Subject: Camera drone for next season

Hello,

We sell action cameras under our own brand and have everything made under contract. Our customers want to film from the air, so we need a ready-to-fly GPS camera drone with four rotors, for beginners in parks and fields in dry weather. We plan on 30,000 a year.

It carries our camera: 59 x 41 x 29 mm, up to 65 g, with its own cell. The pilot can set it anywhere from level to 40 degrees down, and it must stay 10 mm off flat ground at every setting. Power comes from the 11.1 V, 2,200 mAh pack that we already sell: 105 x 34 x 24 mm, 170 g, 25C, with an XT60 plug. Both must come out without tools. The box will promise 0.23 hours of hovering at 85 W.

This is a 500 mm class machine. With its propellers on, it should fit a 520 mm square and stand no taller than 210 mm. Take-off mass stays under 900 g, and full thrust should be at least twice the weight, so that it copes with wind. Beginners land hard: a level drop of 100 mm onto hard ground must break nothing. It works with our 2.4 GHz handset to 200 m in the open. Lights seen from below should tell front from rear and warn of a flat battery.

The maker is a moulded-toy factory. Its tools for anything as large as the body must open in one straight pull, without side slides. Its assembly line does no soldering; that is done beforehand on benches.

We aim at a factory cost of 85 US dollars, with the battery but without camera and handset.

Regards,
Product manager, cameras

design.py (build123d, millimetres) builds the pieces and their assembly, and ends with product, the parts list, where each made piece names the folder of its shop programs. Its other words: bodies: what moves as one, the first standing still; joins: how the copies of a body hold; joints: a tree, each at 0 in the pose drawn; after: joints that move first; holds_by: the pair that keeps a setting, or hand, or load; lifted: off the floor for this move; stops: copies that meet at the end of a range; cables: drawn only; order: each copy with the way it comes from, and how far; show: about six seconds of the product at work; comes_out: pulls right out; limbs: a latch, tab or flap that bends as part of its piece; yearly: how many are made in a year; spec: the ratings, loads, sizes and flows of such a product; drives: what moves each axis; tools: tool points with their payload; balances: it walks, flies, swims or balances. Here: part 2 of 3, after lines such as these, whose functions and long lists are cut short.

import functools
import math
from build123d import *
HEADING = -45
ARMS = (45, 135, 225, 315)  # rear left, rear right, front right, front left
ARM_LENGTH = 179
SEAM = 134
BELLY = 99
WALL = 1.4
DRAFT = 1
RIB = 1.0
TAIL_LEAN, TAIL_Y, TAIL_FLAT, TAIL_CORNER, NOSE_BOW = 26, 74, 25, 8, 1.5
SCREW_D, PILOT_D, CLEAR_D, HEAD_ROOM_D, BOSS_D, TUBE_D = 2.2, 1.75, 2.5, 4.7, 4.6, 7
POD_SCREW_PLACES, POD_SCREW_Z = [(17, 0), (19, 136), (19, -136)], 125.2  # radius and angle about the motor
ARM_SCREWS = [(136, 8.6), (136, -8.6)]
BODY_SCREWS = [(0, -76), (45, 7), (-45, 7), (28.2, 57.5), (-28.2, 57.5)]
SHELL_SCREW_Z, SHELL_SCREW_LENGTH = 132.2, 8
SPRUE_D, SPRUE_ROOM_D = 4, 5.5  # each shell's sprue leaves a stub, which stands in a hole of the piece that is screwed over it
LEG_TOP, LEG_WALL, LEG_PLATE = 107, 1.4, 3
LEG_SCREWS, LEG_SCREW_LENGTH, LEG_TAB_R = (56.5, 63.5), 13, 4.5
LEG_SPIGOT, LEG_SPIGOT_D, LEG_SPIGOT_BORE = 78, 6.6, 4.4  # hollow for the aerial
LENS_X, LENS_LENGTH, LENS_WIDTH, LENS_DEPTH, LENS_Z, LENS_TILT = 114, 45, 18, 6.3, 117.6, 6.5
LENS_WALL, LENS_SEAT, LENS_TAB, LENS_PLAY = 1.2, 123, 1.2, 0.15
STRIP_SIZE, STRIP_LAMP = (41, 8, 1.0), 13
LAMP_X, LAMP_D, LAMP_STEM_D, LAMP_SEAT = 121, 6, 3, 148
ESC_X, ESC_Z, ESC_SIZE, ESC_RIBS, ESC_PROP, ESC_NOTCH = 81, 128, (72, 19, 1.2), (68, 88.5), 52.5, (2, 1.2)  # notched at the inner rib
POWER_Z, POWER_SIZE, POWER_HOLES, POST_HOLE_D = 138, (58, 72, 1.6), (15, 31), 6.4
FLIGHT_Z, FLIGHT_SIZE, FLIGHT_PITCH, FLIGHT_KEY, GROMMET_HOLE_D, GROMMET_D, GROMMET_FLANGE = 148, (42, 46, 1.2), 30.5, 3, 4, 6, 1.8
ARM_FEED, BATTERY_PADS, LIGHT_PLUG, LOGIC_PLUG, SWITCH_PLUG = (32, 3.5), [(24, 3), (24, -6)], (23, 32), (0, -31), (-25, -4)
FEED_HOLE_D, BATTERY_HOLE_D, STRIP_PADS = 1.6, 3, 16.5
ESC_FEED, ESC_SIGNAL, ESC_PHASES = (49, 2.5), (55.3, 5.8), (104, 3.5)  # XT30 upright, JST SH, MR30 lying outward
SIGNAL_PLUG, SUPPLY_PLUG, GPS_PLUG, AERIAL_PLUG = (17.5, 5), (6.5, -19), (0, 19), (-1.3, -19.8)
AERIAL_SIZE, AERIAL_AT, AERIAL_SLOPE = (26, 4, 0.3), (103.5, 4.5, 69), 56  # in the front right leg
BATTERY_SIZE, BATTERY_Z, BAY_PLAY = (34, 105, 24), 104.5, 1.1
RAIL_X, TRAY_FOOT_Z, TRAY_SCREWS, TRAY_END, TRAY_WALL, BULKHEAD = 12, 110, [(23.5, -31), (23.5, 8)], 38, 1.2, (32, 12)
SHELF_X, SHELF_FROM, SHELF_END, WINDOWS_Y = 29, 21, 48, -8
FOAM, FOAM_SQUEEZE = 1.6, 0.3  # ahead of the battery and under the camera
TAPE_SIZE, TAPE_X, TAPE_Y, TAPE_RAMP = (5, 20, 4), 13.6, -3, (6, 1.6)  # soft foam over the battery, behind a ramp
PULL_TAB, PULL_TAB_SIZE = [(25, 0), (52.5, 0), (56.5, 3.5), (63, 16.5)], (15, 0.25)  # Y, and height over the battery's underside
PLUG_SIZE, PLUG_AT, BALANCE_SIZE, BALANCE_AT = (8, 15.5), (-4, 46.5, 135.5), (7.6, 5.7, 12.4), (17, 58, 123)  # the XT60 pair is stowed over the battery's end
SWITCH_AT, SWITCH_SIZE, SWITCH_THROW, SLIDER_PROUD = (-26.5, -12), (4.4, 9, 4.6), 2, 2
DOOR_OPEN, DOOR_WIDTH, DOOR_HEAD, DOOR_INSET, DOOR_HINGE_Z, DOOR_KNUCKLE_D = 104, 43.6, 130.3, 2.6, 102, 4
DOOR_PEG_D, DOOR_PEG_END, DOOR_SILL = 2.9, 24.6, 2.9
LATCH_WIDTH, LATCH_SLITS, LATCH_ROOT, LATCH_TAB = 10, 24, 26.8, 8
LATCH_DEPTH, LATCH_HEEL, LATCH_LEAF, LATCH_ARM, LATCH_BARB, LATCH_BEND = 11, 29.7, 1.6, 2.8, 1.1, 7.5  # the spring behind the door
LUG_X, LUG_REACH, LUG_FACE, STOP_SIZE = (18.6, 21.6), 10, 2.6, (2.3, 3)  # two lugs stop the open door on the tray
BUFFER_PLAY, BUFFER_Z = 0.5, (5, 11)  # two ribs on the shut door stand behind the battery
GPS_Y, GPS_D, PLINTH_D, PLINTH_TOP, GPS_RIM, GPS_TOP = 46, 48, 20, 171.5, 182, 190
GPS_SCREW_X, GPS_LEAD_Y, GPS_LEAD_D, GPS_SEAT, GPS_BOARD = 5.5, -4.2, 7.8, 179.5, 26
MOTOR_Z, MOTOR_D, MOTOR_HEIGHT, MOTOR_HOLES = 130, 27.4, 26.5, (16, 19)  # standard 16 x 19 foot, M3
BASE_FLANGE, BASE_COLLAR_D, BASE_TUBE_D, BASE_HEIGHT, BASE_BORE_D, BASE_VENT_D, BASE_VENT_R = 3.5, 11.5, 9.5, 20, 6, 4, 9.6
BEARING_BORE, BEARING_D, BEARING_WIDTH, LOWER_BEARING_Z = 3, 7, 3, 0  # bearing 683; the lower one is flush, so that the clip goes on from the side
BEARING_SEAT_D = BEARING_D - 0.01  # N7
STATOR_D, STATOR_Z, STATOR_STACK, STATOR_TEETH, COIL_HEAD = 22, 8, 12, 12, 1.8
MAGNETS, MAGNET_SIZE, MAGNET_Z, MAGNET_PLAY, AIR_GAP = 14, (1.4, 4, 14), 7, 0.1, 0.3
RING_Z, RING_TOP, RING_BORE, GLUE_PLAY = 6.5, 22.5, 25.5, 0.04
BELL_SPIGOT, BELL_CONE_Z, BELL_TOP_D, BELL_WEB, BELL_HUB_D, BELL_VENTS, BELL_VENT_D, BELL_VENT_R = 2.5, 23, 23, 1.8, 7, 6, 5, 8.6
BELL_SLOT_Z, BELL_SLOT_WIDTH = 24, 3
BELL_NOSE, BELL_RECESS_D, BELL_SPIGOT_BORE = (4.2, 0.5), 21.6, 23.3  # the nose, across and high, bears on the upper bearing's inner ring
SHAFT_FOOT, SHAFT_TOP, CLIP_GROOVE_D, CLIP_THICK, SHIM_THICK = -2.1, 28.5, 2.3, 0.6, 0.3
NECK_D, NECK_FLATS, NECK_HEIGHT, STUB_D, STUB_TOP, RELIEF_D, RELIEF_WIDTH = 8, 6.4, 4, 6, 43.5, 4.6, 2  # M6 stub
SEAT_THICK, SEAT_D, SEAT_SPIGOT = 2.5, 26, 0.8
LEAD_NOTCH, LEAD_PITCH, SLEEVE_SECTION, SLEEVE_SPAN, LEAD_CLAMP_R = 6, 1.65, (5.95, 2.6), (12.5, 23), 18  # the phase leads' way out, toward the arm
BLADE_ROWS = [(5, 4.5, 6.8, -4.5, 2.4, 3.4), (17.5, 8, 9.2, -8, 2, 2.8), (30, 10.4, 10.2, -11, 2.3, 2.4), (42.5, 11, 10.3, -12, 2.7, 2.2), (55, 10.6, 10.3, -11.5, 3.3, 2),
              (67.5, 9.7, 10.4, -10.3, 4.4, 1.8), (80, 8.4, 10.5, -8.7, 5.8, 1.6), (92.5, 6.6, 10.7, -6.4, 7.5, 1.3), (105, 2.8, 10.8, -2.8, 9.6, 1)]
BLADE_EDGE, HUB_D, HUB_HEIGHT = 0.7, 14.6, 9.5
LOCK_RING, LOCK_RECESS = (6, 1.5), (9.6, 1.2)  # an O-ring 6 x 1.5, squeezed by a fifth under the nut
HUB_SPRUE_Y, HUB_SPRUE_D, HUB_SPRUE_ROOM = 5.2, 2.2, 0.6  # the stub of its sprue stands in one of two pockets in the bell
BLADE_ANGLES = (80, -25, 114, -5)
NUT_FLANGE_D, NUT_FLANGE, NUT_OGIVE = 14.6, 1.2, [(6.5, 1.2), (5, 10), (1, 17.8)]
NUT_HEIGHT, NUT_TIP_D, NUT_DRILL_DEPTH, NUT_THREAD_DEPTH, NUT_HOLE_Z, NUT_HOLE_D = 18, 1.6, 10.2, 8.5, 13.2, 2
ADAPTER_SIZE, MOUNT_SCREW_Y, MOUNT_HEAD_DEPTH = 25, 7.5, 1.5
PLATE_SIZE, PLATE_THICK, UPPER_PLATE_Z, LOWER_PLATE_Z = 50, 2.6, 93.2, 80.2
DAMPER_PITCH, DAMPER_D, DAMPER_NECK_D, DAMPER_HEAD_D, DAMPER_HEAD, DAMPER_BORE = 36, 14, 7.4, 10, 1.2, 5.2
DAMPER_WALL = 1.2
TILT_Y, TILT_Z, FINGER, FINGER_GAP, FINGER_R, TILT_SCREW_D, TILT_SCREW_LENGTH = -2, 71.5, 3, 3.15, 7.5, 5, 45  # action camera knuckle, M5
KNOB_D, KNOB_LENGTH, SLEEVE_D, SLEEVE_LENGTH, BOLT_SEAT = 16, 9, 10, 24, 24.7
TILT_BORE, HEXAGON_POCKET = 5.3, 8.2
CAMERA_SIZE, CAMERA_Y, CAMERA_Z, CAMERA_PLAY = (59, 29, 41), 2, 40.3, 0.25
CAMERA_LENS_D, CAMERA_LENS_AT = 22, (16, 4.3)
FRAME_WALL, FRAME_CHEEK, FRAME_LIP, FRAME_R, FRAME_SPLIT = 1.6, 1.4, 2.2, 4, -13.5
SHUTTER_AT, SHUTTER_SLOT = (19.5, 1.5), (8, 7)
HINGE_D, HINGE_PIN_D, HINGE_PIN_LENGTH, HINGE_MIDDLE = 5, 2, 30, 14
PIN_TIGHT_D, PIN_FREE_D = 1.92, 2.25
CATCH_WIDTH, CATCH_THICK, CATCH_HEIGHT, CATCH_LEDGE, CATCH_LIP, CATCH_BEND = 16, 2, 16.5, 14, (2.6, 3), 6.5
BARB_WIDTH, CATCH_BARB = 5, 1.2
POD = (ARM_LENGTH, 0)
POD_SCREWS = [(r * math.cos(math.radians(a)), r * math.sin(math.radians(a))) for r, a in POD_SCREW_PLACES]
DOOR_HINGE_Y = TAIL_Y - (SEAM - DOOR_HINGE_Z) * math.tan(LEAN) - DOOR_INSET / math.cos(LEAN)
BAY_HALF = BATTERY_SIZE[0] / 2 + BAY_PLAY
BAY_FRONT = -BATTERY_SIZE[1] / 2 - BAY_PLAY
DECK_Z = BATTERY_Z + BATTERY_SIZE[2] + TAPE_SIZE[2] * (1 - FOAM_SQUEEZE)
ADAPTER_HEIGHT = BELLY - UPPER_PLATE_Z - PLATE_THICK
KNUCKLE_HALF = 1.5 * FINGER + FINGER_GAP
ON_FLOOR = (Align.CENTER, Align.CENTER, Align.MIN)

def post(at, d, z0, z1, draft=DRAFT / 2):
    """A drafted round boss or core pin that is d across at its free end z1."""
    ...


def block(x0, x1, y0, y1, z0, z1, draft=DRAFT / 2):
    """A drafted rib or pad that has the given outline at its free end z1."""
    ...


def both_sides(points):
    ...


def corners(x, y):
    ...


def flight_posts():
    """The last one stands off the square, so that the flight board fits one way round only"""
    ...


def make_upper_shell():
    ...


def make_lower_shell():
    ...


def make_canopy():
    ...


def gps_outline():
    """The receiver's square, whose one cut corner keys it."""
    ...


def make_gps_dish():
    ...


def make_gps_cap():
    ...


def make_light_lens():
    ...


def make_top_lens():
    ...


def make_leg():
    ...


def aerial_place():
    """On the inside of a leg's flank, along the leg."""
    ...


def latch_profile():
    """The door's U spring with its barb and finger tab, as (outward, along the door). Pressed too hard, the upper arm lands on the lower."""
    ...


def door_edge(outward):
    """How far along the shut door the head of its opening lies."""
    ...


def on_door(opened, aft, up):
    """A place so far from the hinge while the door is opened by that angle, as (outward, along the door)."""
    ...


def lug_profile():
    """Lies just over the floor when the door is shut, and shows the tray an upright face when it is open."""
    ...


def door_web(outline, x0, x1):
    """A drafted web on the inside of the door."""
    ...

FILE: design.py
def make_battery_door():
    """X is the hinge, Y points outward and Z along the door."""
    inner, behind_pack = DOOR_INSET - WALL, BATTERY_SIZE[1] / 2 + BUFFER_PLAY - DOOR_HINGE_Y
    buffer = [(inner, 0.5), (inner + 0.5, 16), *(on_door(0, behind_pack, z) for z in reversed(BUFFER_Z))]
    with BuildPart() as part:
        with BuildSketch(Plane.YZ):
            Polygon((0, 0), (1.4, -1.3), (DOOR_INSET, -0.2), (DOOR_INSET, door_edge(DOOR_INSET)), (inner, door_edge(inner)), (inner, 3.2), (0, DOOR_KNUCKLE_D / 2 - 0.2), align=None)
            Circle(DOOR_KNUCKLE_D / 2)
        extrude(amount=DOOR_WIDTH / 2, both=True)
        add([web for s in (1, -1) for web in (door_web(lug_profile(), s * LUG_X[0], s * LUG_X[1]), door_web(buffer, s * RAIL_X - RIB / 2, s * RAIL_X + RIB / 2))])
        with BuildSketch(Plane.XZ.offset(-DOOR_INSET - 1)):
            with Locations((0, LATCH_SLITS)):
                Rectangle(LATCH_WIDTH + 2.4, 12, align=(Align.CENTER, Align.MIN))
                Rectangle(LATCH_WIDTH, LATCH_ROOT - LATCH_SLITS, align=(Align.CENTER, Align.MIN), mode=Mode.SUBTRACT)
            for side in (1, -1):
                with Locations((side * DOOR_WIDTH / 2, door_edge(DOOR_INSET))):
                    Rectangle(10, 10)
                with Locations((side * (DOOR_WIDTH / 2 - 5), door_edge(DOOR_INSET) - 5)):
                    Circle(5, mode=Mode.SUBTRACT)
        extrude(amount=WALL + 2, mode=Mode.SUBTRACT)
        with BuildPart():
            with BuildSketch(Plane.YZ):
                Polygon(*latch_profile(), align=None)
            extrude(amount=LATCH_WIDTH / 2, both=True)
            with BuildSketch():  # draft on the latch's sides
                flank = [(LATCH_WIDTH / 2 - 0.15, -LATCH_DEPTH - 1), (LATCH_WIDTH / 2, 0.9), (LATCH_WIDTH / 2, DOOR_INSET), (LATCH_WIDTH / 2 - 0.12, DOOR_INSET + LATCH_TAB + 1)]
                Polygon(*flank, *[(-x, y) for x, y in reversed(flank)], align=None)
            extrude(amount=40, mode=Mode.INTERSECT)
        Cylinder(DOOR_PEG_D / 2, 2 * DOOR_PEG_END, rotation=(0, 90, 0))  # hinge pegs
    return part.part


def tray_room():
    return block(-BAY_HALF, BAY_HALF, BAY_FRONT, SHELF_END + 20, TRAY_FOOT_Z - 12, DECK_Z)


def flight_pilots():
    """The tall posts are cored from below; the short ones are blind, which keeps their screws from the battery."""
    return [post(at, PILOT_D - 0.05, DECK_Z - 1, FLIGHT_Z - GROMMET_FLANGE + 0.5) for at in flight_posts()]


def make_battery_tray():
    """Roofs the battery, carries both boards, keeps the stowed plug off them, holds the door's pegs in their seats and stops its lugs"""
    wall, deck, finger, flank, stop = TRAY_WALL, DECK_Z + TRAY_WALL, DOOR_WIDTH / 2 + 0.45, DOOR_PEG_END - 0.4, DOOR_HINGE_Y + LUG_FACE
    end, ramp = stop + STOP_SIZE[0], TAPE_Y + TAPE_SIZE[1] / 2 + 0.3
    shelf = [(BAY_HALF, SHELF_FROM), (SHELF_X, SHELF_FROM), (SHELF_X, TRAY_END), (flank, SHELF_END), (flank, end - 0.5), (finger, end - 0.5), (finger, SHELF_END), (BAY_HALF, SHELF_END - 4)]
    with BuildPart() as part:
        add(block(-BAY_HALF - wall, BAY_HALF + wall, BAY_FRONT - wall, TRAY_END, TRAY_FOOT_Z, deck))
        with BuildSketch(Plane.XY.offset(TRAY_FOOT_Z)):
            for _, y in TRAY_SCREWS:
                with Locations((0, y)):
                    SlotCenterToCenter(2 * TRAY_SCREWS[0][0], 6.4)
            for side in (1, -1):
                Polygon(*[(side * x, y) for x, y in shelf][::side], align=None)
        extrude(amount=1.6, dir=(0, 0, 1))
        add([block(s * (finger + 0.1), s * (DOOR_PEG_END - 0.7), DOOR_HINGE_Y - 1.05, DOOR_HINGE_Y + 1.05, TRAY_FOOT_Z + 0.5, DOOR_HINGE_Z + DOOR_PEG_D / 2 + 0.15) for s in (1, -1)])
        add([block(s * (finger + 0.15), s * (flank - 0.15), TRAY_END, end - 0.6, TRAY_FOOT_Z + 0.5, TRAY_FOOT_Z + 8) for s in (1, -1)])
        add([block(s * LUG_X[0], s * (flank - 0.1), stop + 0.03, end, TRAY_FOOT_Z, TRAY_FOOT_Z + STOP_SIZE[1]) for s in (1, -1)])
        add(tray_room(), mode=Mode.SUBTRACT)
        add(block(-BULKHEAD[0] / 2, BULKHEAD[0] / 2, TRAY_END - 0.2 - RIB, TRAY_END - 0.2, deck - 0.5, deck + BULKHEAD[1]))
        for x in (TAPE_X, -TAPE_X):
            with BuildSketch(Plane.YZ.offset(x)):
                Polygon((ramp, DECK_Z), (ramp + 0.2, DECK_Z - TAPE_RAMP[1]), (ramp + TAPE_RAMP[0], DECK_Z), align=None)
            extrude(amount=RIB / 2, both=True)
        add([post(at, BOSS_D, deck - 0.5, POWER_Z) for at in corners(*POWER_HOLES)] + [post(at, BOSS_D, deck - 0.5, FLIGHT_Z - GROMMET_FLANGE) for at in flight_posts()])
        add([post(at, PILOT_D, POWER_Z + 1, DECK_Z + 1, 0) for at in corners(*POWER_HOLES)] + flight_pilots(), mode=Mode.SUBTRACT)
        add([post(at, CLEAR_D, TRAY_FOOT_Z + 2, TRAY_FOOT_Z - 1, 0) for at in both_sides(TRAY_SCREWS)], mode=Mode.SUBTRACT)
        with BuildSketch(Plane.XY.offset(DECK_Z)):
            with Locations((0, WINDOWS_Y)), GridLocations(0, 28, 1, 3):
                RectangleRounded(22, 23, 3)
        extrude(amount=wall, mode=Mode.SUBTRACT)
    return part.part


def motor_holes():
    a, b = MOTOR_HOLES
    return [(r / 2 * math.cos(math.radians(t)), r / 2 * math.sin(math.radians(t))) for r, t in ((a, 45), (b, 135), (a, 225), (b, 315))]


def make_motor_seat():
    """Clamped between the shells by the three pod screws"""
    with BuildPart() as part:
        with BuildSketch(Plane.XY.offset(-SEAT_THICK)):
            Circle(SEAT_D / 2)
            for r, a in POD_SCREW_PLACES:
                with Locations(Location((0, 0), a)), Locations((r - 4, 0)):
                    Rectangle(8, BOSS_D - 0.6)
            Rectangle(SLEEVE_SPAN[1] - 2, LEAD_NOTCH + 1, align=(Align.MAX, Align.CENTER))  # the leads' sleeve lies on this tongue
            Circle(4.5, mode=Mode.SUBTRACT)
            with Locations(motor_holes()):
                Circle(1.7, mode=Mode.SUBTRACT)
            with PolarLocations(BASE_VENT_R - 0.4, 3, -90, 270):
                Circle(BASE_VENT_D / 2, mode=Mode.SUBTRACT)
        extrude(amount=SEAT_THICK)
        add([post(at, BOSS_D - 0.1, -SEAT_THICK - SEAT_SPIGOT, SEAM - MOTOR_Z) for at in POD_SCREWS])
        with Locations(POD_SCREWS):
            Cylinder(CLEAR_D / 2 - 0.05, 20, mode=Mode.SUBTRACT)
    return part.part


def make_motor_base():
    seat, seat_top, tube = BEARING_SEAT_D / 2, LOWER_BEARING_Z + BEARING_WIDTH, (BASE_TUBE_D - GLUE_PLAY) / 2
    with BuildPart() as part:
        with BuildSketch(Plane.XZ):
            Polygon((seat + 0.3, 0), (MOTOR_D / 2 - 0.4, 0), (MOTOR_D / 2, 0.4), (MOTOR_D / 2, BASE_FLANGE), (BASE_COLLAR_D / 2, BASE_FLANGE), (BASE_COLLAR_D / 2, STATOR_Z), (tube, STATOR_Z),
                    (tube, BASE_HEIGHT - 0.3), (tube - 0.3, BASE_HEIGHT), (seat + 0.3, BASE_HEIGHT), (seat, BASE_HEIGHT - 0.3), (seat, BASE_HEIGHT - BEARING_WIDTH),
                    (BASE_BORE_D / 2, BASE_HEIGHT - BEARING_WIDTH), (BASE_BORE_D / 2, seat_top), (seat, seat_top), (seat, 0.3), align=None)
        revolve(axis=Axis.Z)
        with Locations(motor_holes()):
            Cylinder(1.5, BASE_FLANGE, align=ON_FLOOR, mode=Mode.SUBTRACT)
        with PolarLocations(BASE_VENT_R, 3, -90, 270):
            Cylinder(BASE_VENT_D / 2, BASE_FLANGE, align=ON_FLOOR, mode=Mode.SUBTRACT)
        with BuildSketch():  # the leads leave here, well under the rotor
            SlotCenterPoint((-MOTOR_D / 2, 0), (-BASE_VENT_R, 0), LEAD_NOTCH)
        extrude(amount=BASE_FLANGE, mode=Mode.SUBTRACT)
    return part.part


def make_stator():
    """Bought: twelve laminated teeth with their coils."""
    with BuildPart() as part:
        with BuildSketch(Plane.XY.offset(STATOR_Z)):
            Circle(STATOR_D / 2)
            Circle(STATOR_D / 2 - 0.9, mode=Mode.SUBTRACT)
            with PolarLocations(STATOR_D / 2, STATOR_TEETH, 180 / STATOR_TEETH):
                Rectangle(3, 1.4, mode=Mode.SUBTRACT)
            with PolarLocations(8, STATOR_TEETH):
                Rectangle(5, 1.6)
            Circle(BASE_TUBE_D / 2 + 1.3)
            Circle(BASE_TUBE_D / 2, mode=Mode.SUBTRACT)
        extrude(amount=STATOR_STACK)
        with BuildPart(mode=Mode.PRIVATE) as coil:
            with BuildSketch(Plane.YZ.offset(6.3)):
                with Locations((0, STATOR_Z + STATOR_STACK / 2)):
                    SlotOverall(STATOR_STACK + 2 * COIL_HEAD, 3.1, rotation=90)
            extrude(amount=3.5)
        with PolarLocations(0, STATOR_TEETH):
            add(coil.part)
    return part.part


def make_magnet():
    """Bought in two kinds, with the north or the south pole inward."""
    thick, width, height = MAGNET_SIZE
    with BuildPart() as part:
        with BuildSketch(Plane.XY.offset(MAGNET_Z)):
            Circle(STATOR_D / 2 + AIR_GAP + thick)
            Circle(STATOR_D / 2 + AIR_GAP, mode=Mode.SUBTRACT)
            Rectangle(MOTOR_D, width, align=(Align.MIN, Align.CENTER), mode=Mode.INTERSECT)
        extrude(amount=height)
    return part.part


def make_rotor_ring():
    with BuildPart() as part:
        with BuildSketch(Plane.XY.offset(RING_Z)):
            Circle(MOTOR_D / 2)
            Circle(RING_BORE / 2, mode=Mode.SUBTRACT)
        extrude(amount=RING_TOP - RING_Z)
    return part.part


def make_bell():
    """Both hands are this shape; only the thread differs."""
    spigot, under, neck = (RING_BORE - GLUE_PLAY) / 2, MOTOR_HEIGHT - BELL_WEB, MOTOR_HEIGHT + NECK_HEIGHT
    lip, bore, nose, hub_end = RING_TOP - BELL_SPIGOT, BEARING_BORE / 2 - 0.01, BELL_NOSE[0] / 2, BASE_HEIGHT + BELL_NOSE[1]
    with BuildPart() as part:
        with BuildSketch(Plane.XZ):
            Polygon((bore, BASE_HEIGHT), (nose, BASE_HEIGHT), (nose, hub_end), (BELL_HUB_D / 2, hub_end), (BELL_HUB_D / 2, under), (BELL_RECESS_D / 2, under), (BELL_RECESS_D / 2, RING_TOP),
                    (BELL_SPIGOT_BORE / 2, RING_TOP), (BELL_SPIGOT_BORE / 2, lip), (spigot - 0.3, lip), (spigot, lip + 0.3), (spigot, RING_TOP), (MOTOR_D / 2, RING_TOP), (MOTOR_D / 2, BELL_CONE_Z), (BELL_TOP_D / 2, MOTOR_HEIGHT), (NECK_D / 2, MOTOR_HEIGHT), (NECK_D / 2, neck),
                    (RELIEF_D / 2, neck), (RELIEF_D / 2, neck + RELIEF_WIDTH), (STUB_D / 2, neck + RELIEF_WIDTH), (STUB_D / 2, STUB_TOP - 0.7), (STUB_D / 2 - 0.7, STUB_TOP), (0, STUB_TOP),
                    (0, SHAFT_TOP + 1), (bore, SHAFT_TOP + 0.45), align=None)
        revolve(axis=Axis.Z)
        with Locations((0, 0, MOTOR_HEIGHT)), GridLocations(0, NECK_FLATS + 2, 1, 2):
            Box(NECK_D, 2, NECK_HEIGHT, align=ON_FLOOR, mode=Mode.SUBTRACT)
        with Locations((0, 0, RING_TOP)), PolarLocations(BELL_VENT_R, BELL_VENTS):
            Cylinder(BELL_VENT_D / 2, MOTOR_HEIGHT - RING_TOP, align=ON_FLOOR, mode=Mode.SUBTRACT)
        with Locations((0, 0, BELL_SLOT_Z)), PolarLocations(BELL_VENT_R, BELL_VENTS):
            Box(MOTOR_D / 2, BELL_SLOT_WIDTH, MOTOR_HEIGHT, align=(Align.MIN, Align.CENTER, Align.MIN), mode=Mode.SUBTRACT)
        with Locations((0, 0, MOTOR_HEIGHT)), GridLocations(0, 2 * HUB_SPRUE_Y, 1, 2):
            Cylinder(BELL_SLOT_WIDTH / 2, 2 * HUB_SPRUE_ROOM, mode=Mode.SUBTRACT)
        with Locations((0, 0, MAGNET_Z)), PolarLocations(spigot, MAGNETS):  # a comb of notches spaces and stops the magnets
            Box(4, MAGNET_SIZE[1] + MAGNET_PLAY, MAGNET_SIZE[2], align=ON_FLOOR, mode=Mode.SUBTRACT)
    return part.part


def make_motor_shaft():
    r, groove = BEARING_BORE / 2, LOWER_BEARING_Z - SHIM_THICK
    with BuildPart() as part:
        with BuildSketch(Plane.XZ):
            Polygon((0, SHAFT_FOOT), (r - 0.3, SHAFT_FOOT), (r, SHAFT_FOOT + 0.3), (r, groove - CLIP_THICK - 0.02), (CLIP_GROOVE_D / 2, groove - CLIP_THICK - 0.02), (CLIP_GROOVE_D / 2, groove + 0.03), (r, groove + 0.03),
                    (r, SHAFT_TOP - 0.3), (r - 0.3, SHAFT_TOP), (0, SHAFT_TOP), align=None)
        revolve(axis=Axis.Z)
    return part.part


def blade_section(r, lead_y, lead_z, trail_y, trail_z, thick, hand):
    """A flat-bottomed aerofoil with blunt edges."""
    at = lambda f, up: Vector(r, hand * (lead_y + f * (trail_y - lead_y)), lead_z + f * (trail_z - lead_z) + up)
    edge, hump = BLADE_EDGE / 2, (thick - BLADE_EDGE) * 1.3
    return Wire([Edge.make_bezier(at(0, edge), at(0.08, edge + hump * 1.1), at(0.5, edge + hump * 0.8), at(1, edge)), Edge.make_line(at(1, edge), at(1, -edge)),
                 Edge.make_bezier(at(1, -edge), at(0.6, -edge), at(0.1, -edge - hump * 0.2), at(0, -edge)), Edge.make_line(at(0, -edge), at(0, edge))])


def propeller(hand):
    """Two blades on a hub with two drive flats. hand: 1 turns anticlockwise, -1 clockwise."""
    blade = Solid.make_loft([blade_section(*row, hand) for row in BLADE_ROWS])
    with BuildPart() as part:
        with BuildSketch(Plane.XZ):
            Polygon((0, 0), (HUB_D / 2 - 0.1, 0), (HUB_D / 2, HUB_HEIGHT / 2), (HUB_D / 2 - 0.1, HUB_HEIGHT), (0, HUB_HEIGHT), align=None)
        revolve(axis=Axis.Z)
        with PolarLocations(0, 2):
            add(blade)
        add(hub_pocket(), mode=Mode.SUBTRACT)
        add([post((0, 0), STUB_D + 0.1, HUB_HEIGHT + 1, NECK_HEIGHT), post((0, 0), LOCK_RECESS[0], HUB_HEIGHT + 1, HUB_HEIGHT - LOCK_RECESS[1])], mode=Mode.SUBTRACT)
    return part.part


def hub_pocket():
    """Takes the bell's neck and its flats"""
    with BuildPart() as part:
        with BuildSketch():
            Circle(NECK_D / 2 + 0.1)
            Rectangle(NECK_D + 1, NECK_FLATS + 0.2, mode=Mode.INTERSECT)
        extrude(amount=NECK_HEIGHT + 0.3, taper=DRAFT / 2)
    return part.part


def make_propeller_cw():
    return propeller(-1)


def make_propeller_ccw():
    return propeller(1)


def make_nut():
    """Both hands are this shape; only the thread differs."""
    core = (STUB_D - 1) / 2
    with BuildPart() as part:
        with BuildSketch(Plane.XZ):
            with BuildLine():
                ogive = ThreePointArc(NUT_OGIVE)
                Polyline(ogive @ 1, (NUT_TIP_D / 2, NUT_HEIGHT), (0, NUT_HEIGHT), (0, NUT_DRILL_DEPTH + 0.9), (core, NUT_DRILL_DEPTH), (core, NUT_THREAD_DEPTH), (STUB_D / 2, NUT_THREAD_DEPTH), (STUB_D / 2, 0),
                         (NUT_FLANGE_D / 2, 0), (NUT_FLANGE_D / 2, NUT_FLANGE), ogive @ 0)
            make_face()
        revolve(axis=Axis.Z)
        with Locations((0, 0, NUT_HOLE_Z)):
            Cylinder(NUT_HOLE_D / 2, NUT_FLANGE_D, rotation=(90, 0, 0), mode=Mode.SUBTRACT)
    return part.part


def make_mount_adapter():
    with BuildPart() as part:
        with BuildSketch():
            RectangleRounded(ADAPTER_SIZE, ADAPTER_SIZE, 3)
        extrude(amount=-ADAPTER_HEIGHT, taper=20)
        with BuildSketch():  # cored from above
            RectangleRounded(ADAPTER_SIZE - 4.4, ADAPTER_SIZE - 4.4, 1.5)
        extrude(amount=WALL - ADAPTER_HEIGHT, taper=10, mode=Mode.SUBTRACT)
        with GridLocations(0, 2 * MOUNT_SCREW_Y, 1, 2):
            Hole(CLEAR_D / 2)
        Hole(SPRUE_ROOM_D / 2)
    return part.part


def damper_plate(heads_z):
    """A plate with four seats for the dampers, whose heads lie sunk at that height."""
    with BuildPart() as part:
        with BuildSketch():
            RectangleRounded(PLATE_SIZE, PLATE_SIZE, (PLATE_SIZE - DAMPER_PITCH) / 2)
            with PolarLocations(PLATE_SIZE / 2 + 9, 4):
                Circle(13.5, mode=Mode.SUBTRACT)
        extrude(amount=PLATE_THICK)
        with GridLocations(DAMPER_PITCH, DAMPER_PITCH, 2, 2):
            Cylinder(DAMPER_NECK_D / 2, PLATE_THICK, align=ON_FLOOR, mode=Mode.SUBTRACT)
            with Locations((0, 0, heads_z)):
                Cylinder(DAMPER_HEAD_D / 2 + 0.3, DAMPER_HEAD, align=ON_FLOOR, mode=Mode.SUBTRACT)
    return part.part


def make_upper_plate():
    with BuildPart() as part:
        add(damper_plate(PLATE_THICK - DAMPER_HEAD))
        with GridLocations(0, 2 * MOUNT_SCREW_Y, 1, 2):
            Cylinder(CLEAR_D / 2, PLATE_THICK, align=ON_FLOOR, mode=Mode.SUBTRACT)
            Cylinder(HEAD_ROOM_D / 2, MOUNT_HEAD_DEPTH, align=ON_FLOOR, mode=Mode.SUBTRACT)
    return part.part


def fingers(places, axis_y, axis_z, root_z):
    """Knuckle fingers at those X, from their root to a round end about the tilt axis."""
    way, reach = (1 if root_z < axis_z else -1), FINGER_R + 1
    half = FINGER / 2 - reach * math.tan(math.radians(DRAFT / 2))
    with BuildPart() as part:
        with BuildSketch(Plane.YZ):
            with Locations((axis_y, axis_z)):
                Circle(FINGER_R)
            Polygon(*[(axis_y - FINGER_R, axis_z), (axis_y - FINGER_R - 0.2, root_z), (axis_y + FINGER_R + 0.2, root_z), (axis_y + FINGER_R, axis_z)][::way], align=None)
        extrude(amount=KNUCKLE_HALF + 1, both=True)
        add(Compound([block(x - half, x + half, axis_y - reach, axis_y + reach, root_z - way, axis_z + way * reach) for x in places]), mode=Mode.INTERSECT)
    return part.part


def knuckle_bore(axis_y, axis_z):
    return Pos(0, axis_y, axis_z) * Rot(0, 90, 0) * post((0, 0), TILT_BORE, -12, 12, 0)


def nut_pocket():
    with BuildPart() as part:
        with BuildSketch(Plane.YZ.offset(KNUCKLE_HALF)):
            with Locations((TILT_Y, TILT_Z - LOWER_PLATE_Z)):
                RegularPolygon(HEXAGON_POCKET / 2, 6, major_radius=False)
        extrude(amount=3, dir=(1, 0, 0))
    return part.part


def make_lower_plate():
    axis_z, pitch = TILT_Z - LOWER_PLATE_Z, FINGER + FINGER_GAP
    with BuildPart() as part:
        add(damper_plate(0))
        add(fingers((-pitch, 0, pitch), TILT_Y, axis_z, 0))
        with BuildSketch(Plane.YZ.offset(KNUCKLE_HALF - 0.5)):
            with Locations((TILT_Y, axis_z)):
                Circle(6.2)
        extrude(amount=3.3)
        add([knuckle_bore(TILT_Y, axis_z), nut_pocket()], mode=Mode.SUBTRACT)
    return part.part


def damper_core():
    height = UPPER_PLATE_Z + PLATE_THICK - LOWER_PLATE_Z
    with BuildPart() as part:
        with BuildSketch(Plane.XZ):
            with BuildLine():
                belly_arc = ThreePointArc((DAMPER_BORE / 2, PLATE_THICK + 1.2), (DAMPER_D / 2 - DAMPER_WALL, height / 2), (DAMPER_BORE / 2, height - PLATE_THICK - 1.2))
                Polyline(belly_arc @ 1, (DAMPER_BORE / 2, height), (0, height), (0, 0), (DAMPER_BORE / 2, 0), belly_arc @ 0)
            make_face()
        revolve(axis=Axis.Z)
    return part.part


def make_damper():
    height = UPPER_PLATE_Z + PLATE_THICK - LOWER_PLATE_Z
    half = [(0, 0), (DAMPER_HEAD_D / 2 - 0.5, 0), (DAMPER_HEAD_D / 2, 0.6), (DAMPER_HEAD_D / 2, DAMPER_HEAD), (DAMPER_NECK_D / 2, DAMPER_HEAD), (DAMPER_NECK_D / 2, PLATE_THICK), (DAMPER_D / 2 - 1.9, PLATE_THICK)]
    with BuildPart() as part:
        with BuildSketch(Plane.XZ):
            with BuildLine():
                Polyline(*[(r, height - z) for r, z in reversed(half)], *half)
                ThreePointArc(half[-1], (DAMPER_D / 2, height / 2), (half[-1][0], height - PLATE_THICK))
            make_face()
        revolve(axis=Axis.Z)
        add(damper_core(), mode=Mode.SUBTRACT)
    return part.part


def knob_pocket():
    with BuildPart() as part:
        with BuildSketch(Plane.XY.offset(BOLT_SEAT)):
            RegularPolygon(HEXAGON_POCKET / 2, 6, major_radius=False)
        extrude(amount=KNOB_LENGTH, taper=-DRAFT / 2)
    return part.part


def make_thumb_knob():
    with BuildPart() as part:
        add(post((0, 0), SLEEVE_D - 0.4, SLEEVE_LENGTH, 0))
        with BuildSketch(Plane.XY.offset(SLEEVE_LENGTH)) as grip:
            Circle(KNOB_D / 2 + 0.5)
            with PolarLocations(KNOB_D / 2 + 4, 3, 90):
                Circle(6, mode=Mode.SUBTRACT)
            fillet(grip.vertices(), 1.2)
        add(Pos(0, 0, SLEEVE_LENGTH + KNOB_LENGTH) * grip.sketch_local.face().scale(0.96))
        loft()
        add([knob_pocket(), post((0, 0), TILT_BORE, -1, BOLT_SEAT + 0.5)], mode=Mode.SUBTRACT)
    return part.part


FRAME_HALF = [CAMERA_SIZE[0] / 2 + CAMERA_PLAY, CAMERA_SIZE[1] / 2 + CAMERA_PLAY, (CAMERA_SIZE[2] + BAY_PLAY) / 2]  # foam in the gate presses the camera up
HINGE_X = FRAME_HALF[0] + FRAME_WALL + HINGE_D / 2 - 0.3
CATCH_X = -FRAME_HALF[0] - FRAME_WALL - 0.35


def frame_block(way, grow, corner):
    """The frame (1) or its gate (-1) as a drafted block about the camera's middle, grown by so much."""
    x, y, z = [half + more for half, more in zip(FRAME_HALF, (grow, min(grow, FRAME_CHEEK), grow))]
    with BuildPart() as part:
        add(block(-x, x, -y, y, FRAME_SPLIT - way * (grow <= 0), way * z))
        fillet(part.edges().group_by(Axis.Z)[-(way > 0)].filter_by(Axis.Y), corner)
    return part.part


def frame_window(way):
    with BuildPart() as part:
        x, z = FRAME_HALF[0] - FRAME_LIP, FRAME_HALF[2] - FRAME_LIP
        add(block(-x, x, -40, 40, FRAME_SPLIT - way, way * z))
        fillet(part.edges().group_by(Axis.Z)[-(way > 0)].filter_by(Axis.Y), FRAME_LIP)
    return part.part


def along_hinge(d, y0, y1):
    return Solid.make_cylinder(d / 2, y1 - y0, Plane((HINGE_X, y0, FRAME_SPLIT), z_dir=(0, 1, 0)))


def make_camera_frame():
    end, axis_z, ledge = HINGE_PIN_LENGTH / 2, TILT_Z - CAMERA_Z, FRAME_SPLIT + CATCH_LEDGE
    with BuildPart() as part:
        add(frame_block(1, FRAME_WALL, FRAME_R))
        add([frame_block(1, 0, 1), frame_window(1)], mode=Mode.SUBTRACT)
        add(fingers((-(FINGER + FINGER_GAP) / 2, (FINGER + FINGER_GAP) / 2), TILT_Y - CAMERA_Y, axis_z, FRAME_HALF[2] + 0.5))
        add([along_hinge(HINGE_D, HINGE_MIDDLE / 2 + 0.2, end), along_hinge(HINGE_D, -end, -HINGE_MIDDLE / 2 - 0.2)])
        with BuildSketch(Plane.XZ):  # barb for the gate's catch
            Polygon((CATCH_X + 0.6, ledge - 6), (CATCH_X + 0.6, ledge), (CATCH_X - CATCH_BARB, ledge), (CATCH_X - CATCH_BARB, ledge - 0.6), align=None)
        extrude(amount=BARB_WIDTH / 2, both=True)
        with BuildSketch(Plane.XY.offset(FRAME_HALF[2])):
            with Locations(SHUTTER_AT):
                RectangleRounded(*SHUTTER_SLOT, 3)
        extrude(amount=FRAME_WALL, mode=Mode.SUBTRACT)
        add([knuckle_bore(TILT_Y - CAMERA_Y, axis_z), along_hinge(PIN_TIGHT_D, -end, end), along_hinge(HINGE_D + 0.3, -HINGE_MIDDLE / 2 - 0.2, HINGE_MIDDLE / 2 + 0.2)], mode=Mode.SUBTRACT)
    return part.part


def catch_window():
    return block(CATCH_X - 3, CATCH_X, -BARB_WIDTH / 2 - 0.2, BARB_WIDTH / 2 + 0.2, FRAME_SPLIT + CATCH_LEDGE - 7, FRAME_SPLIT + CATCH_LEDGE + 0.25, 0)

def catch_profile():
    """The gate's catch as (X, Z): up its inside to a lip that flares out for a finger, and down its outside."""
    x, back_x, top, (flare, rise) = CATCH_X, CATCH_X - CATCH_THICK, FRAME_SPLIT + CATCH_HEIGHT, CATCH_LIP
    return [(x + 1, FRAME_SPLIT), (x, FRAME_SPLIT), (x - 0.18, top), (x - flare, top + rise), (x - flare - 1, top + rise - 0.8), (back_x + 0.18, top - 0.5), (back_x, FRAME_SPLIT), (back_x + 0.1, FRAME_SPLIT - 3), (x + 1, FRAME_SPLIT - 6)]


def make_frame_gate():
    end = HINGE_PIN_LENGTH / 2 + 2
    with BuildPart() as part:
        add(frame_block(-1, FRAME_WALL, FRAME_R))
        add([frame_block(-1, 0, 1), frame_window(-1)], mode=Mode.SUBTRACT)
        add(along_hinge(HINGE_D, -HINGE_MIDDLE / 2, HINGE_MIDDLE / 2))
        with BuildSketch(Plane.XZ):
            Polygon(*catch_profile(), align=None)
        extrude(amount=CATCH_WIDTH / 2, both=True)
        add([catch_window(), along_hinge(PIN_FREE_D, -end, end), along_hinge(HINGE_D + 0.3, HINGE_MIDDLE / 2, end), along_hinge(HINGE_D + 0.3, -end, -HINGE_MIDDLE / 2)], mode=Mode.SUBTRACT)
    return part.part


def board(size, corner, holes=(), notches=()):
    """A bare circuit board, its underside at z = 0."""
    with BuildPart() as part:
        with BuildSketch():
            RectangleRounded(size[0], size[1], corner)
            for at, d in holes:
                with Locations(at):
                    Circle(d / 2, mode=Mode.SUBTRACT)
            for at in notches:
                with Locations(at):
                    RectangleRounded(ESC_NOTCH[0], 2 * ESC_NOTCH[1], 0.6, mode=Mode.SUBTRACT)
        extrude(amount=size[2])
    return part.part


ESC_NOTCHES = [(ESC_RIBS[0] - ESC_X, side * ESC_SIZE[1] / 2) for side in (1, -1)]
POWER_BOARD_HOLES = [(at, CLEAR_D) for at in corners(*POWER_HOLES)] + [(at, POST_HOLE_D) for at in flight_posts()]
FEED_PADS = [[tuple((Rot(0, 0, a) * Pos(ARM_FEED[0], side * ARM_FEED[1])).position)[:2] for side in (-1, 1)] for a in ARMS]  # plus and minus of each arm
FLIGHT_BOARD_HOLES = [(at, GROMMET_HOLE_D) for at in flight_posts()]


def make_speed_controller():
    return board(ESC_SIZE, 1, notches=ESC_NOTCHES)


def make_power_board():
    return board(POWER_SIZE, 3, POWER_BOARD_HOLES + [(at, BATTERY_HOLE_D) for at in BATTERY_PADS] + [(at, FEED_HOLE_D) for pair in FEED_PADS for at in pair])


def make_flight_board():
    return board(FLIGHT_SIZE, 2, FLIGHT_BOARD_HOLES)


def make_led_strip():
    return board(STRIP_SIZE, 1)


# Bought parts


def turned(*outline):
    with BuildPart() as part:
        with BuildSketch(Plane.XZ):
            Polygon(*outline, align=None)
        revolve(axis=Axis.Z)
    return part.part


def ring(bore, d, height):
    return turned((bore / 2, 0), (d / 2, 0), (d / 2, height), (bore / 2, height))


def make_tapping_screw(length):
    return turned((0, -length), (0.2, -length), (SCREW_D / 2, 1.76 - length), (SCREW_D / 2, 0), (2.1, 0), (2.1, 1.06), (1.4, 1.83), (0, 1.83))


def make_motor_screw():
    return turned((0, -6), (1.15, -6), (1.5, -5.64), (1.5, 0), (2.8, 0), (2.8, 1.08), (1.6, 2.4), (0, 2.4))


def make_bearing_outer():
    return turned((2.9, 0), (3.5, 0), (3.5, 3), (2.9, 3), (2.9, 2.7), (2.2, 2.7), (2.2, 0.3), (2.9, 0.3))


def make_clip():
    with BuildPart() as part:
        with BuildSketch():
            Circle(3)
            Circle(CLIP_GROOVE_D / 2, mode=Mode.SUBTRACT)
            Rectangle(3, 1.94, align=(Align.MIN, Align.CENTER), mode=Mode.SUBTRACT)
        extrude(amount=CLIP_THICK)
    return part.part


def make_tilt_bolt():
    with BuildPart() as part:
        with BuildSketch():
            RegularPolygon(4, 6, major_radius=False)
        extrude(amount=3.5)
        add(post((0, 0), TILT_SCREW_D, 0, -TILT_SCREW_LENGTH, 0))
    return part.part


def make_dome_nut():
    with BuildPart() as part:
        with BuildSketch():
            RegularPolygon(4, 6, major_radius=False)
        extrude(amount=4)
        Cylinder(3.8, 10, align=ON_FLOOR)
        fillet(part.edges().sort_by(Axis.Z)[-1], 3.6)
        Cylinder(TILT_SCREW_D / 2, 6, align=ON_FLOOR, mode=Mode.SUBTRACT)
    return part.part


def make_grommet():
    r, neck, top = GROMMET_D / 2, GROMMET_HOLE_D / 2, FLIGHT_SIZE[2] + GROMMET_FLANGE
    return turned((1.15, -GROMMET_FLANGE), (r, -GROMMET_FLANGE), (r, 0), (neck, 0), (neck, FLIGHT_SIZE[2]), (r, FLIGHT_SIZE[2]), (r, top), (1.15, top))


def make_battery():
    with BuildPart() as part:
        Box(*BATTERY_SIZE, align=ON_FLOOR)
        fillet(part.edges(), 2.5)
    return part.part


def make_plug(male):
    """Half of an XT60 pair along X; two cut corners key it."""
    with BuildPart() as part:
        with BuildSketch(Plane.YZ) as shell:
            Rectangle(*PLUG_SIZE)
            chamfer(shell.vertices().group_by(Axis.Y)[-1], 2.4)
        extrude(amount=16 if male else -8)
        with BuildSketch(Plane.YZ) as nose:
            Rectangle(6.6 if male else 6.64, 14.1)
            chamfer(nose.vertices().group_by(Axis.Y)[-1], 2)
        extrude(amount=7.5, mode=Mode.SUBTRACT if male else Mode.ADD)
    return part.part


def make_balance_plug():
    """JST XH, four poles, its wires toward -X."""
    with BuildPart() as part:
        Box(*BALANCE_SIZE)
        with Locations(Plane.YZ.offset(BALANCE_SIZE[0] / 2)), GridLocations(0, 2.5, 1, 4):
            Box(1.2, 1.2, 8, mode=Mode.SUBTRACT)
    return part.part


def make_pull_tab():
    """Stuck under the battery; its free end stands up behind it."""
    width, thick = PULL_TAB_SIZE
    with BuildPart() as part:
        with BuildSketch(Plane.YZ):
            Polygon(*PULL_TAB, *[(y + thick * lean, z - thick * drop) for (y, z), lean, drop in zip(reversed(PULL_TAB), (0.9, 0.8, 0.4, 0), (0.45, 0.6, 1, 1))], align=None)
        extrude(amount=width / 2, both=True)
    return part.part


def make_lead_sleeve():
    """Holds a motor's three leads side by side."""
    (width, height), (inner, outer) = SLEEVE_SECTION, SLEEVE_SPAN
    with BuildPart() as part:
        with BuildSketch(Plane.YZ.offset(-outer)):
            with Locations((0, height / 2)):
                RectangleRounded(width, height, 0.8)
                SlotCenterToCenter(2 * LEAD_PITCH, 1.7, mode=Mode.SUBTRACT)
        extrude(amount=outer - inner)
    return part.part


def make_lock_ring():
    with BuildPart() as part:
        Torus((LOCK_RING[0] + LOCK_RING[1]) / 2, LOCK_RING[1] / 2)
    return part.part


def make_switch():
    with BuildPart() as part:
        Box(*SWITCH_SIZE, align=ON_FLOOR)
        Box(2.2, 2.6 + SWITCH_THROW, 2, align=ON_FLOOR, mode=Mode.SUBTRACT)
    return part.part


def make_switch_slider():
    with BuildPart() as part:
        Box(2.1, 2.6, SLIDER_PROUD + WALL + 2, align=ON_FLOOR)
    return part.part


def make_gps_receiver():
    with BuildPart() as part:
        extrude(gps_outline(), 2.6)
        Box(18, 18, 6.2, align=ON_FLOOR)
    return part.part


def make_gps_shield():
    with BuildPart() as part:
        extrude(gps_outline(), 0.3)
        with Locations((0, GPS_LEAD_Y)):
            Hole(GPS_LEAD_D / 2)
    return part.part


def make_aerial():
    with BuildPart() as part:
        Box(*AERIAL_SIZE, align=ON_FLOOR)
    return part.part


def make_foam(width, length, thick=FOAM):
    """Self-adhesive foam at its free thickness, the sticky face at z = 0."""
    with BuildPart() as part:
        Box(width, length, thick, align=ON_FLOOR)
    return part.part


def make_camera():
    width, depth, height = CAMERA_SIZE
    with BuildPart() as part:
        Box(*CAMERA_SIZE)
        fillet(part.edges().filter_by(Axis.Y), 2.5)
        with BuildSketch(Plane.XZ.offset(depth / 2)):
            with Locations((-16, 7.5)):
                Circle(5.4)
                Circle(4.7, mode=Mode.SUBTRACT)
        extrude(amount=-0.6, mode=Mode.SUBTRACT)
        with Locations((0, depth / 2, 0)):
            Box(width - 4, 2, height - 4, mode=Mode.SUBTRACT)
    return part.part


def make_camera_lens():
    r = CAMERA_LENS_D / 2
    return turned((0, 0), (r, 0), (r, 3), (r - 1, 4), (r - 3, 4), (r - 4.5, 2.6), (3, 3.4), (0, 3.6))


def make_camera_screen():
    with BuildPart() as part:
        Box(CAMERA_SIZE[0] - 4, 1, CAMERA_SIZE[2] - 4)
    return part.part


airframe = Rot(0, 0, HEADING)
arms = [airframe * Rot(0, 0, a) for a in ARMS]
motors = [place * Pos(*POD, MOTOR_Z) for place in arms]
rotors = [Pos(motor.position) * Rot(0, 0, a) for motor, a in zip(motors, BLADE_ANGLES)]
ROTOR_NAMES = ("rear left rotor", "rear right rotor", "front right rotor", "front left rotor")
HANDS = ("CCW", "CW", "CCW", "CW")
door = airframe * Pos(0, DOOR_HINGE_Y, DOOR_HINGE_Z) * Rot(-TAIL_LEAN - DOOR_OPEN, 0, 0)
cradle = airframe * Pos(0, CAMERA_Y, CAMERA_Z)
camera = cradle * Pos(0, 0, BAY_PLAY / 2)
tilt_axis = airframe * Pos(0, TILT_Y, TILT_Z)
UPSIDE_DOWN = Rot(180, 0, 0)
BEARING_Z = (LOWER_BEARING_Z, BASE_HEIGHT - BEARING_WIDTH)
AERIAL_LEG, POLES = 2, ("North magnet", "South magnet")

if __name__ == "__main__":
    leg, lens, top_lens, strip, controller = make_leg(), make_light_lens(), make_top_lens(), make_led_strip(), make_speed_controller()
    seat, base, stator, magnet, rotor_ring, bell, shaft = make_motor_seat(), make_motor_base(), make_stator(), make_magnet(), make_rotor_ring(), make_bell(), make_motor_shaft()
    outer_ring, inner_ring, shim, clip = make_bearing_outer(), ring(BEARING_BORE, 4.3, BEARING_WIDTH), ring(BEARING_BORE + 0.05, 4.4, SHIM_THICK), make_clip()
    propeller_cw, propeller_ccw, nut, damper, grommet = make_propeller_cw(), make_propeller_ccw(), make_nut(), make_damper(), make_grommet()
    short_screw, middle_screw, long_screw, motor_screw = make_tapping_screw(SHELL_SCREW_LENGTH), make_tapping_screw(9.5), make_tapping_screw(16), make_motor_screw()
    stub_screw, leg_screw, sleeve, lock_ring = make_tapping_screw(6.5), make_tapping_screw(LEG_SCREW_LENGTH), make_lead_sleeve(), make_lock_ring()
    pad, tape, plug_place = make_foam(28, 14), make_foam(*TAPE_SIZE), airframe * Pos(*PLUG_AT) * Rot(90, 0, 0)
    assembly = Compound(children=[
        airframe * make_lower_shell(),  # Lower shell-1
        airframe * make_upper_shell(),  # Upper shell-1
        airframe * make_canopy(),  # Canopy-1
        airframe * Pos(0, GPS_Y, 0) * make_gps_dish(),  # GPS dish-1
        airframe * Pos(0, GPS_Y, 0) * make_gps_cap(),  # GPS cap-1
        airframe * Pos(0, GPS_Y, GPS_SEAT) * make_gps_shield(),  # GPS shield-1
        airframe * Pos(0, GPS_Y, GPS_SEAT + 0.3) * make_gps_receiver(),  # GPS receiver-1
        door * make_battery_door(),  # Battery door-1
        airframe * make_battery_tray(),  # Battery tray-1
        airframe * Pos(0, 0, BATTERY_Z) * make_battery(),  # Battery-1
        airframe * Pos(0, 0, BATTERY_Z) * make_pull_tab(),  # Pull tab-1
        airframe * Pos(*BALANCE_AT) * make_balance_plug(),  # Balance plug-1
        airframe * Pos(0, BAY_FRONT, TRAY_FOOT_Z + 9) * Rot(-90, 0, 0) * pad,  # Foam pad-1
        cradle * Pos(0, 0, -FRAME_HALF[2]) * pad,  # Foam pad-2
        *[airframe * Pos(x, TAPE_Y, DECK_Z) * UPSIDE_DOWN * tape for x in (TAPE_X, -TAPE_X)],  # Foam strip
        arms[AERIAL_LEG] * aerial_place() * make_aerial(),  # Aerial-1
        plug_place * make_plug(True),  # Power socket-1
        plug_place * make_plug(False),  # Battery plug-1
        airframe * Pos(*SWITCH_AT, BELLY + WALL) * make_switch(),  # Switch-1
        airframe * Pos(SWITCH_AT[0], SWITCH_AT[1] - SWITCH_THROW / 2, BELLY - SLIDER_PROUD) * make_switch_slider(),  # Switch slider-1
        airframe * Pos(0, 0, POWER_Z) * make_power_board(),  # Power board-1
        airframe * Pos(0, 0, FLIGHT_Z) * make_flight_board(),  # Flight board-1
        *[airframe * Pos(*at, FLIGHT_Z) * grommet for at, _ in FLIGHT_BOARD_HOLES],  # Grommet
        *[place * leg for place in arms],  # Leg
        *[place * lens for place in arms],  # Light lens
        *[place * Pos(LAMP_X, 0, LAMP_SEAT) * top_lens for place in arms],  # Top lens
        *[place * Pos(LENS_X, 0, LENS_SEAT + LENS_TAB + STRIP_SIZE[2]) * UPSIDE_DOWN * strip for place in arms],  # LED strip
        *[place * Pos(ESC_X, 0, ESC_Z) * controller for place in arms],  # Speed controller
        *[place * seat for place in motors],  # Motor seat
        *[place * base for place in motors],  # Motor base
        *[place * stator for place in motors],  # Stator
        *[place * sleeve for place in motors],  # Lead sleeve
        *[place * Pos(0, 0, z) * outer_ring for place in motors for z in BEARING_Z],  # Bearing outer ring
        *[place * Pos(0, 0, z) * inner_ring for place in rotors for z in BEARING_Z],  # Bearing inner ring
        *[place * shaft for place in rotors],  # Motor shaft
        *[place * Pos(0, 0, LOWER_BEARING_Z - SHIM_THICK) * shim for place in rotors],  # Shim
        *[place * Pos(0, 0, LOWER_BEARING_Z - SHIM_THICK - CLIP_THICK) * clip for place in rotors],  # Clip
        *[place * rotor_ring for place in rotors],  # Rotor ring
        *[place * Rot(0, 0, 360 * k / MAGNETS) * magnet for place in rotors for k in range(0, MAGNETS, 2)],  # North magnet
        *[place * Rot(0, 0, 360 * k / MAGNETS) * magnet for place in rotors for k in range(1, MAGNETS, 2)],  # South magnet
        *[place * bell for place in rotors[0::2]],  # Bell CCW
        *[place * bell for place in rotors[1::2]],  # Bell CW
        *[place * Pos(0, 0, MOTOR_HEIGHT) * propeller_ccw for place in rotors[0::2]],  # Propeller CCW
        *[place * Pos(0, 0, MOTOR_HEIGHT) * propeller_cw for place in rotors[1::2]],  # Propeller CW
        *[place * Pos(0, 0, MOTOR_HEIGHT + HUB_HEIGHT - LOCK_RECESS[1] / 2) * lock_ring for place in rotors],  # Lock ring
        *[place * Pos(0, 0, MOTOR_HEIGHT + HUB_HEIGHT) * Rot(0, 0, -70) * nut for place in rotors[0::2]],  # Nut CCW
        *[place * Pos(0, 0, MOTOR_HEIGHT + HUB_HEIGHT) * nut for place in rotors[1::2]],  # Nut CW
        airframe * Pos(0, 0, BELLY) * make_mount_adapter(),  # Mount adapter-1
        airframe * Pos(0, 0, UPPER_PLATE_Z) * make_upper_plate(),  # Upper plate-1
        airframe * Pos(0, 0, LOWER_PLATE_Z) * make_lower_plate(),  # Lower plate-1
        *[airframe * Pos(*at, LOWER_PLATE_Z) * damper for at in corners(DAMPER_PITCH / 2, DAMPER_PITCH / 2)],  # Damper
        tilt_axis * Pos(-KNUCKLE_HALF, 0, 0) * Rot(0, -90, 0) * make_thumb_knob(),  # Thumb knob-1
        tilt_axis * Pos(-KNUCKLE_HALF - BOLT_SEAT, 0, 0) * Rot(0, -90, 0) * make_tilt_bolt(),  # Tilt bolt-1
        tilt_axis * Pos(KNUCKLE_HALF, 0, 0) * Rot(0, 90, 0) * Rot(0, 0, 90) * make_dome_nut(),  # Dome nut-1
        cradle * make_camera_frame(),  # Camera frame-1
        cradle * make_frame_gate(),  # Frame gate-1
        cradle * Pos(HINGE_X, HINGE_PIN_LENGTH / 2, FRAME_SPLIT) * Rot(90, 0, 0) * ring(0, HINGE_PIN_D, HINGE_PIN_LENGTH),  # Hinge pin-1
        camera * make_camera(),  # Camera-1
        camera * Pos(CAMERA_LENS_AT[0], -CAMERA_SIZE[1] / 2, CAMERA_LENS_AT[1]) * Rot(90, 0, 0) * make_camera_lens(),  # Camera lens-1
        camera * Pos(0, CAMERA_SIZE[1] / 2 - 0.5, 0) * make_camera_screen(),  # Camera screen-1
        *[place * Pos(*at, -SEAT_THICK) * UPSIDE_DOWN * motor_screw for place in motors for at in motor_holes()],  # Motor screw
        *[place * Pos(*at, POD_SCREW_Z - MOTOR_Z) * UPSIDE_DOWN * long_screw for place in motors for at in POD_SCREWS],  # Pod screw
        *[place * Pos(*at, SHELL_SCREW_Z) * UPSIDE_DOWN * short_screw for place in arms for at in ARM_SCREWS],  # Shell screw
        *[airframe * Pos(*at, SHELL_SCREW_Z) * UPSIDE_DOWN * short_screw for at in BODY_SCREWS],  # Shell screw
        *[place * Pos(x, 0, LEG_TOP - LEG_PLATE) * UPSIDE_DOWN * leg_screw for place in arms for x in LEG_SCREWS],  # Leg screw
        *[airframe * Pos(*at, TRAY_FOOT_Z + 1.6) * short_screw for at in both_sides(TRAY_SCREWS)],  # Tray screw
        *[airframe * Pos(*at, POWER_Z + POWER_SIZE[2]) * stub_screw for at in corners(*POWER_HOLES)],  # Board screw
        *[airframe * Pos(*at, FLIGHT_Z + FLIGHT_SIZE[2] + GROMMET_FLANGE) * middle_screw for at, _ in FLIGHT_BOARD_HOLES],  # Grommet screw
        *[airframe * Pos(x, GPS_Y, PLINTH_TOP - WALL) * UPSIDE_DOWN * stub_screw for x in (GPS_SCREW_X, -GPS_SCREW_X)],  # Dish screw
        *[airframe * Pos(0, y, UPPER_PLATE_Z + MOUNT_HEAD_DEPTH) * UPSIDE_DOWN * short_screw for y in (MOUNT_SCREW_Y, -MOUNT_SCREW_Y)],  # Mount screw
    ])


def spot(place, *point):
    return [round(v, 2) for v in (place * Pos(*point)).position]


def way(place, *direction):
    return [round(v, 4) for v in (place * Pos(*direction)).position - place.position]


def copies(name, count, first=1):
    return [f"{name}-{first + k}" for k in range(count)]


def cable(place, d, colour, *points):
    """points: x, y, z and the direction there."""
    return {"d": d, "finish": f"{colour} plastic", "through": [["airframe", spot(place, *p[:3]), way(place, *Vector(*p[3:]).normalized())] for p in points]}


def arm_cables(place, side):
    """Feed pair, signal lead, light pair and three phases of one arm."""
    power_top, esc_top, flight_top, strip_top = POWER_Z + POWER_SIZE[2], ESC_Z + ESC_SIZE[2], FLIGHT_Z + FLIGHT_SIZE[2], LENS_SEAT + LENS_TAB + STRIP_SIZE[2]
    signal, light = [Rot(0, 0, -45) * Pos(*at) for at in (SIGNAL_PLUG, LIGHT_PLUG)]
    lead_z, (inner, outer) = MOTOR_Z + SLEEVE_SECTION[1] / 2, (ARM_LENGTH - r for r in SLEEVE_SPAN)
    feeds = [cable(place, 2, colour, (ARM_FEED[0], s * ARM_FEED[1], power_top, 0, 0, 1), (ARM_FEED[0] + 9, s * ARM_FEED[1], 151, 1, 0, 0), (ESC_FEED[0], s * ESC_FEED[1], 143, 0, 0, -1), (ESC_FEED[0], s * ESC_FEED[1], esc_top, 0, 0, -1))
             for s, colour in ((-1, "red"), (1, "black"))]
    phases = [cable(place, 1.6, colour, (ESC_PHASES[0] + 4, s * ESC_PHASES[1], esc_top + 2.6, 1, 0, 0), (126, s * ESC_PHASES[1], esc_top + 2.6, 1, 0, 0), (outer - 4, s * LEAD_PITCH, lead_z, 1, 0, 0), (inner, s * LEAD_PITCH, lead_z, 1, 0, 0),
                    (inner + 4.8, s * LEAD_PITCH, MOTOR_Z + STATOR_Z - COIL_HEAD, 0, 0, 1)) for s, colour in ((-1, "red"), (0, "yellow"), (1, "black"))]
    return [*feeds, *phases,
            cable(place, 1.2, "white", (signal.position.X, side * signal.position.Y, flight_top + 4, 0, 0, 1), (22, 1.5 - side * 4, 157.2, 1, 0.2 + side * 0.9, -0.2), (38, 7.5, 150, 1, 0, -0.3), (50, 7.5, 145, 1, -0.1, -0.9), (*ESC_SIGNAL, esc_top + 4, 0, 0, -1)),
            cable(place, 1.2, "blue", (light.position.X, side * light.position.Y, power_top + 4, 0, 0, 1), (44, side * 9.5, 148.2, 1, side * 0.55, -0.1), (68, side * 13, 137, 1, 0, -0.25), (89, side * 13, 134, 1, 0, 0), (112, side * 11.5, 132.5, 1, -side * 0.1, 0),
                  (126, side * 8, 130, 1, -side * 0.7, -0.2), (LENS_X + STRIP_PADS, side * 1.8, strip_top, 0.1, -side * 0.3, -1))]


def battery_cables():
    """The pack's own leads, 80 long, its balance lead, and the socket's leads, 130 long: the pair is mated outside the door, and all are looped into the tail."""
    (x, y, z), end, out = PLUG_AT, BATTERY_SIZE[1] / 2, []
    for pin, pad, colour, start, rise, run, low, turn in zip((y - 3.6, y + 3.6), BATTERY_PADS, ("red", "black"), (-9, -13.5), (62.5, 67), (23.5, 22), (135, 131.5), (19.5, 13.5)):
        left, right, over = x - 17.5, x + 25.5, (pin + rise) / 2
        out.append(cable(airframe, 3, colour, (start, end, 124, 0, 1, 0), (start, rise, 138, 0, 0, 1), (start, rise, 145, 0, 0, 1), ((start + left) / 2, over, 155, left - start, pin - rise, 0), (left, pin, 145, 0, 0, -1), (x - 8, pin, z, 1, 0, 0)))
        out.append(cable(airframe, 3, colour, (*pad, POWER_Z, 0, 0, -1), (pad[0], pad[1] + 10, low - 6.5, 0, 1, 0), (run, 31, low, 0, 1, 0.05), (run - 1.5, 50, low, turn - run, 20, 0), (turn, rise, 145, 0, 0, 1),
                         ((turn + right) / 2, over, 154.5, right - turn, pin - rise, 0), (right, pin, 145, 0, 0, -1), (x + 16, pin, z, -1, 0, 0)))
    x, y, z = BALANCE_AT
    return [*out, cable(airframe, 1.4, "white", (-16, end, 119, 0, 1, 0), (-11, 57, 119, 1, -0.1, -0.3), (-0.5, 55, 112.5, 1, 0, 0), (7, 56, 118, 0.5, 0.2, 1), (x - BALANCE_SIZE[0] / 2, y, z, 1, 0, 0))]


def body_cables():
    """Switch lead, the flight board's supply, the GPS lead and the aerial's coaxial lead."""
    power_plugs, flight_plugs, hole = POWER_Z + POWER_SIZE[2] + 4, FLIGHT_Z + FLIGHT_SIZE[2] + 4, (0, GPS_Y + GPS_LEAD_Y)
    radio, aerial = (Rot(0, 0, -ARMS[AERIAL_LEG]) * Pos(*AERIAL_PLUG, flight_plugs - 2.5)).position, (aerial_place() * Pos(AERIAL_SIZE[0] / 2 - 2, 0, AERIAL_SIZE[2] + 0.5)).position
    return [
        cable(airframe, 1.4, "red", (*SWITCH_AT, BELLY + WALL + SWITCH_SIZE[2], 0, 0, 1), (-33.6, SWITCH_PLUG[1], power_plugs, 0, 0, 1), (-29.3, SWITCH_PLUG[1], power_plugs + 4.3, 1, 0, 0), (*SWITCH_PLUG, power_plugs, 0, 0, -1)),
        cable(airframe, 1.6, "orange", (*LOGIC_PLUG, power_plugs, 0, 0, 1), (*LOGIC_PLUG, flight_plugs, 0, 0, 1), (3.2, -25, 159.5, 0.5, 1, 0), (*SUPPLY_PLUG, flight_plugs, 0, 0, -1)),
        # A service loop of 130 lies under the roof, so that the lead is plugged in with the roof held 100 up
        cable(airframe, 1.8, "grey", (*hole, GPS_SEAT + 0.3, 0, 0, -1), (*hole, 170, 0, 0, -1), (-3, 34, 163, -0.4, -1, 0), (-10, -10, 162, 0, -1, 0), (0, -20, 162, 1, 0, 0), (10, -10, 162, 0, 1, 0), (2, 12, 160, -0.3, 1, -0.05), (*GPS_PLUG, flight_plugs, 0, 0, -1)),
        cable(arms[AERIAL_LEG], 1, "grey", (*radio, 1, 0.2, 0), (52, 15, 142, 1, 0, -0.4), (69, 14.5, 133, 1, -0.1, -0.7), (75, 12, 123, 0.3, -0.4, -1), (LEG_SPIGOT, 0, 110, 0, 0, -1), (LEG_SPIGOT, 0, 103, 0, 0, -1), (*aerial, 1, 0, -1.4))]


UP, DOWN = [0, 0, 1], [0, 0, -1]
LEFT, RIGHT, AFT, AHEAD = way(airframe, 1, 0, 0), way(airframe, -1, 0, 0), way(airframe, 0, 1, 0), way(airframe, 0, -1, 0)
WHITE, BLACK_ANODISED = "#f1f0f4 plastic", "#161618 anodised"
TILT_RANGE, GATE_OPEN = [-72, 45], 215.5
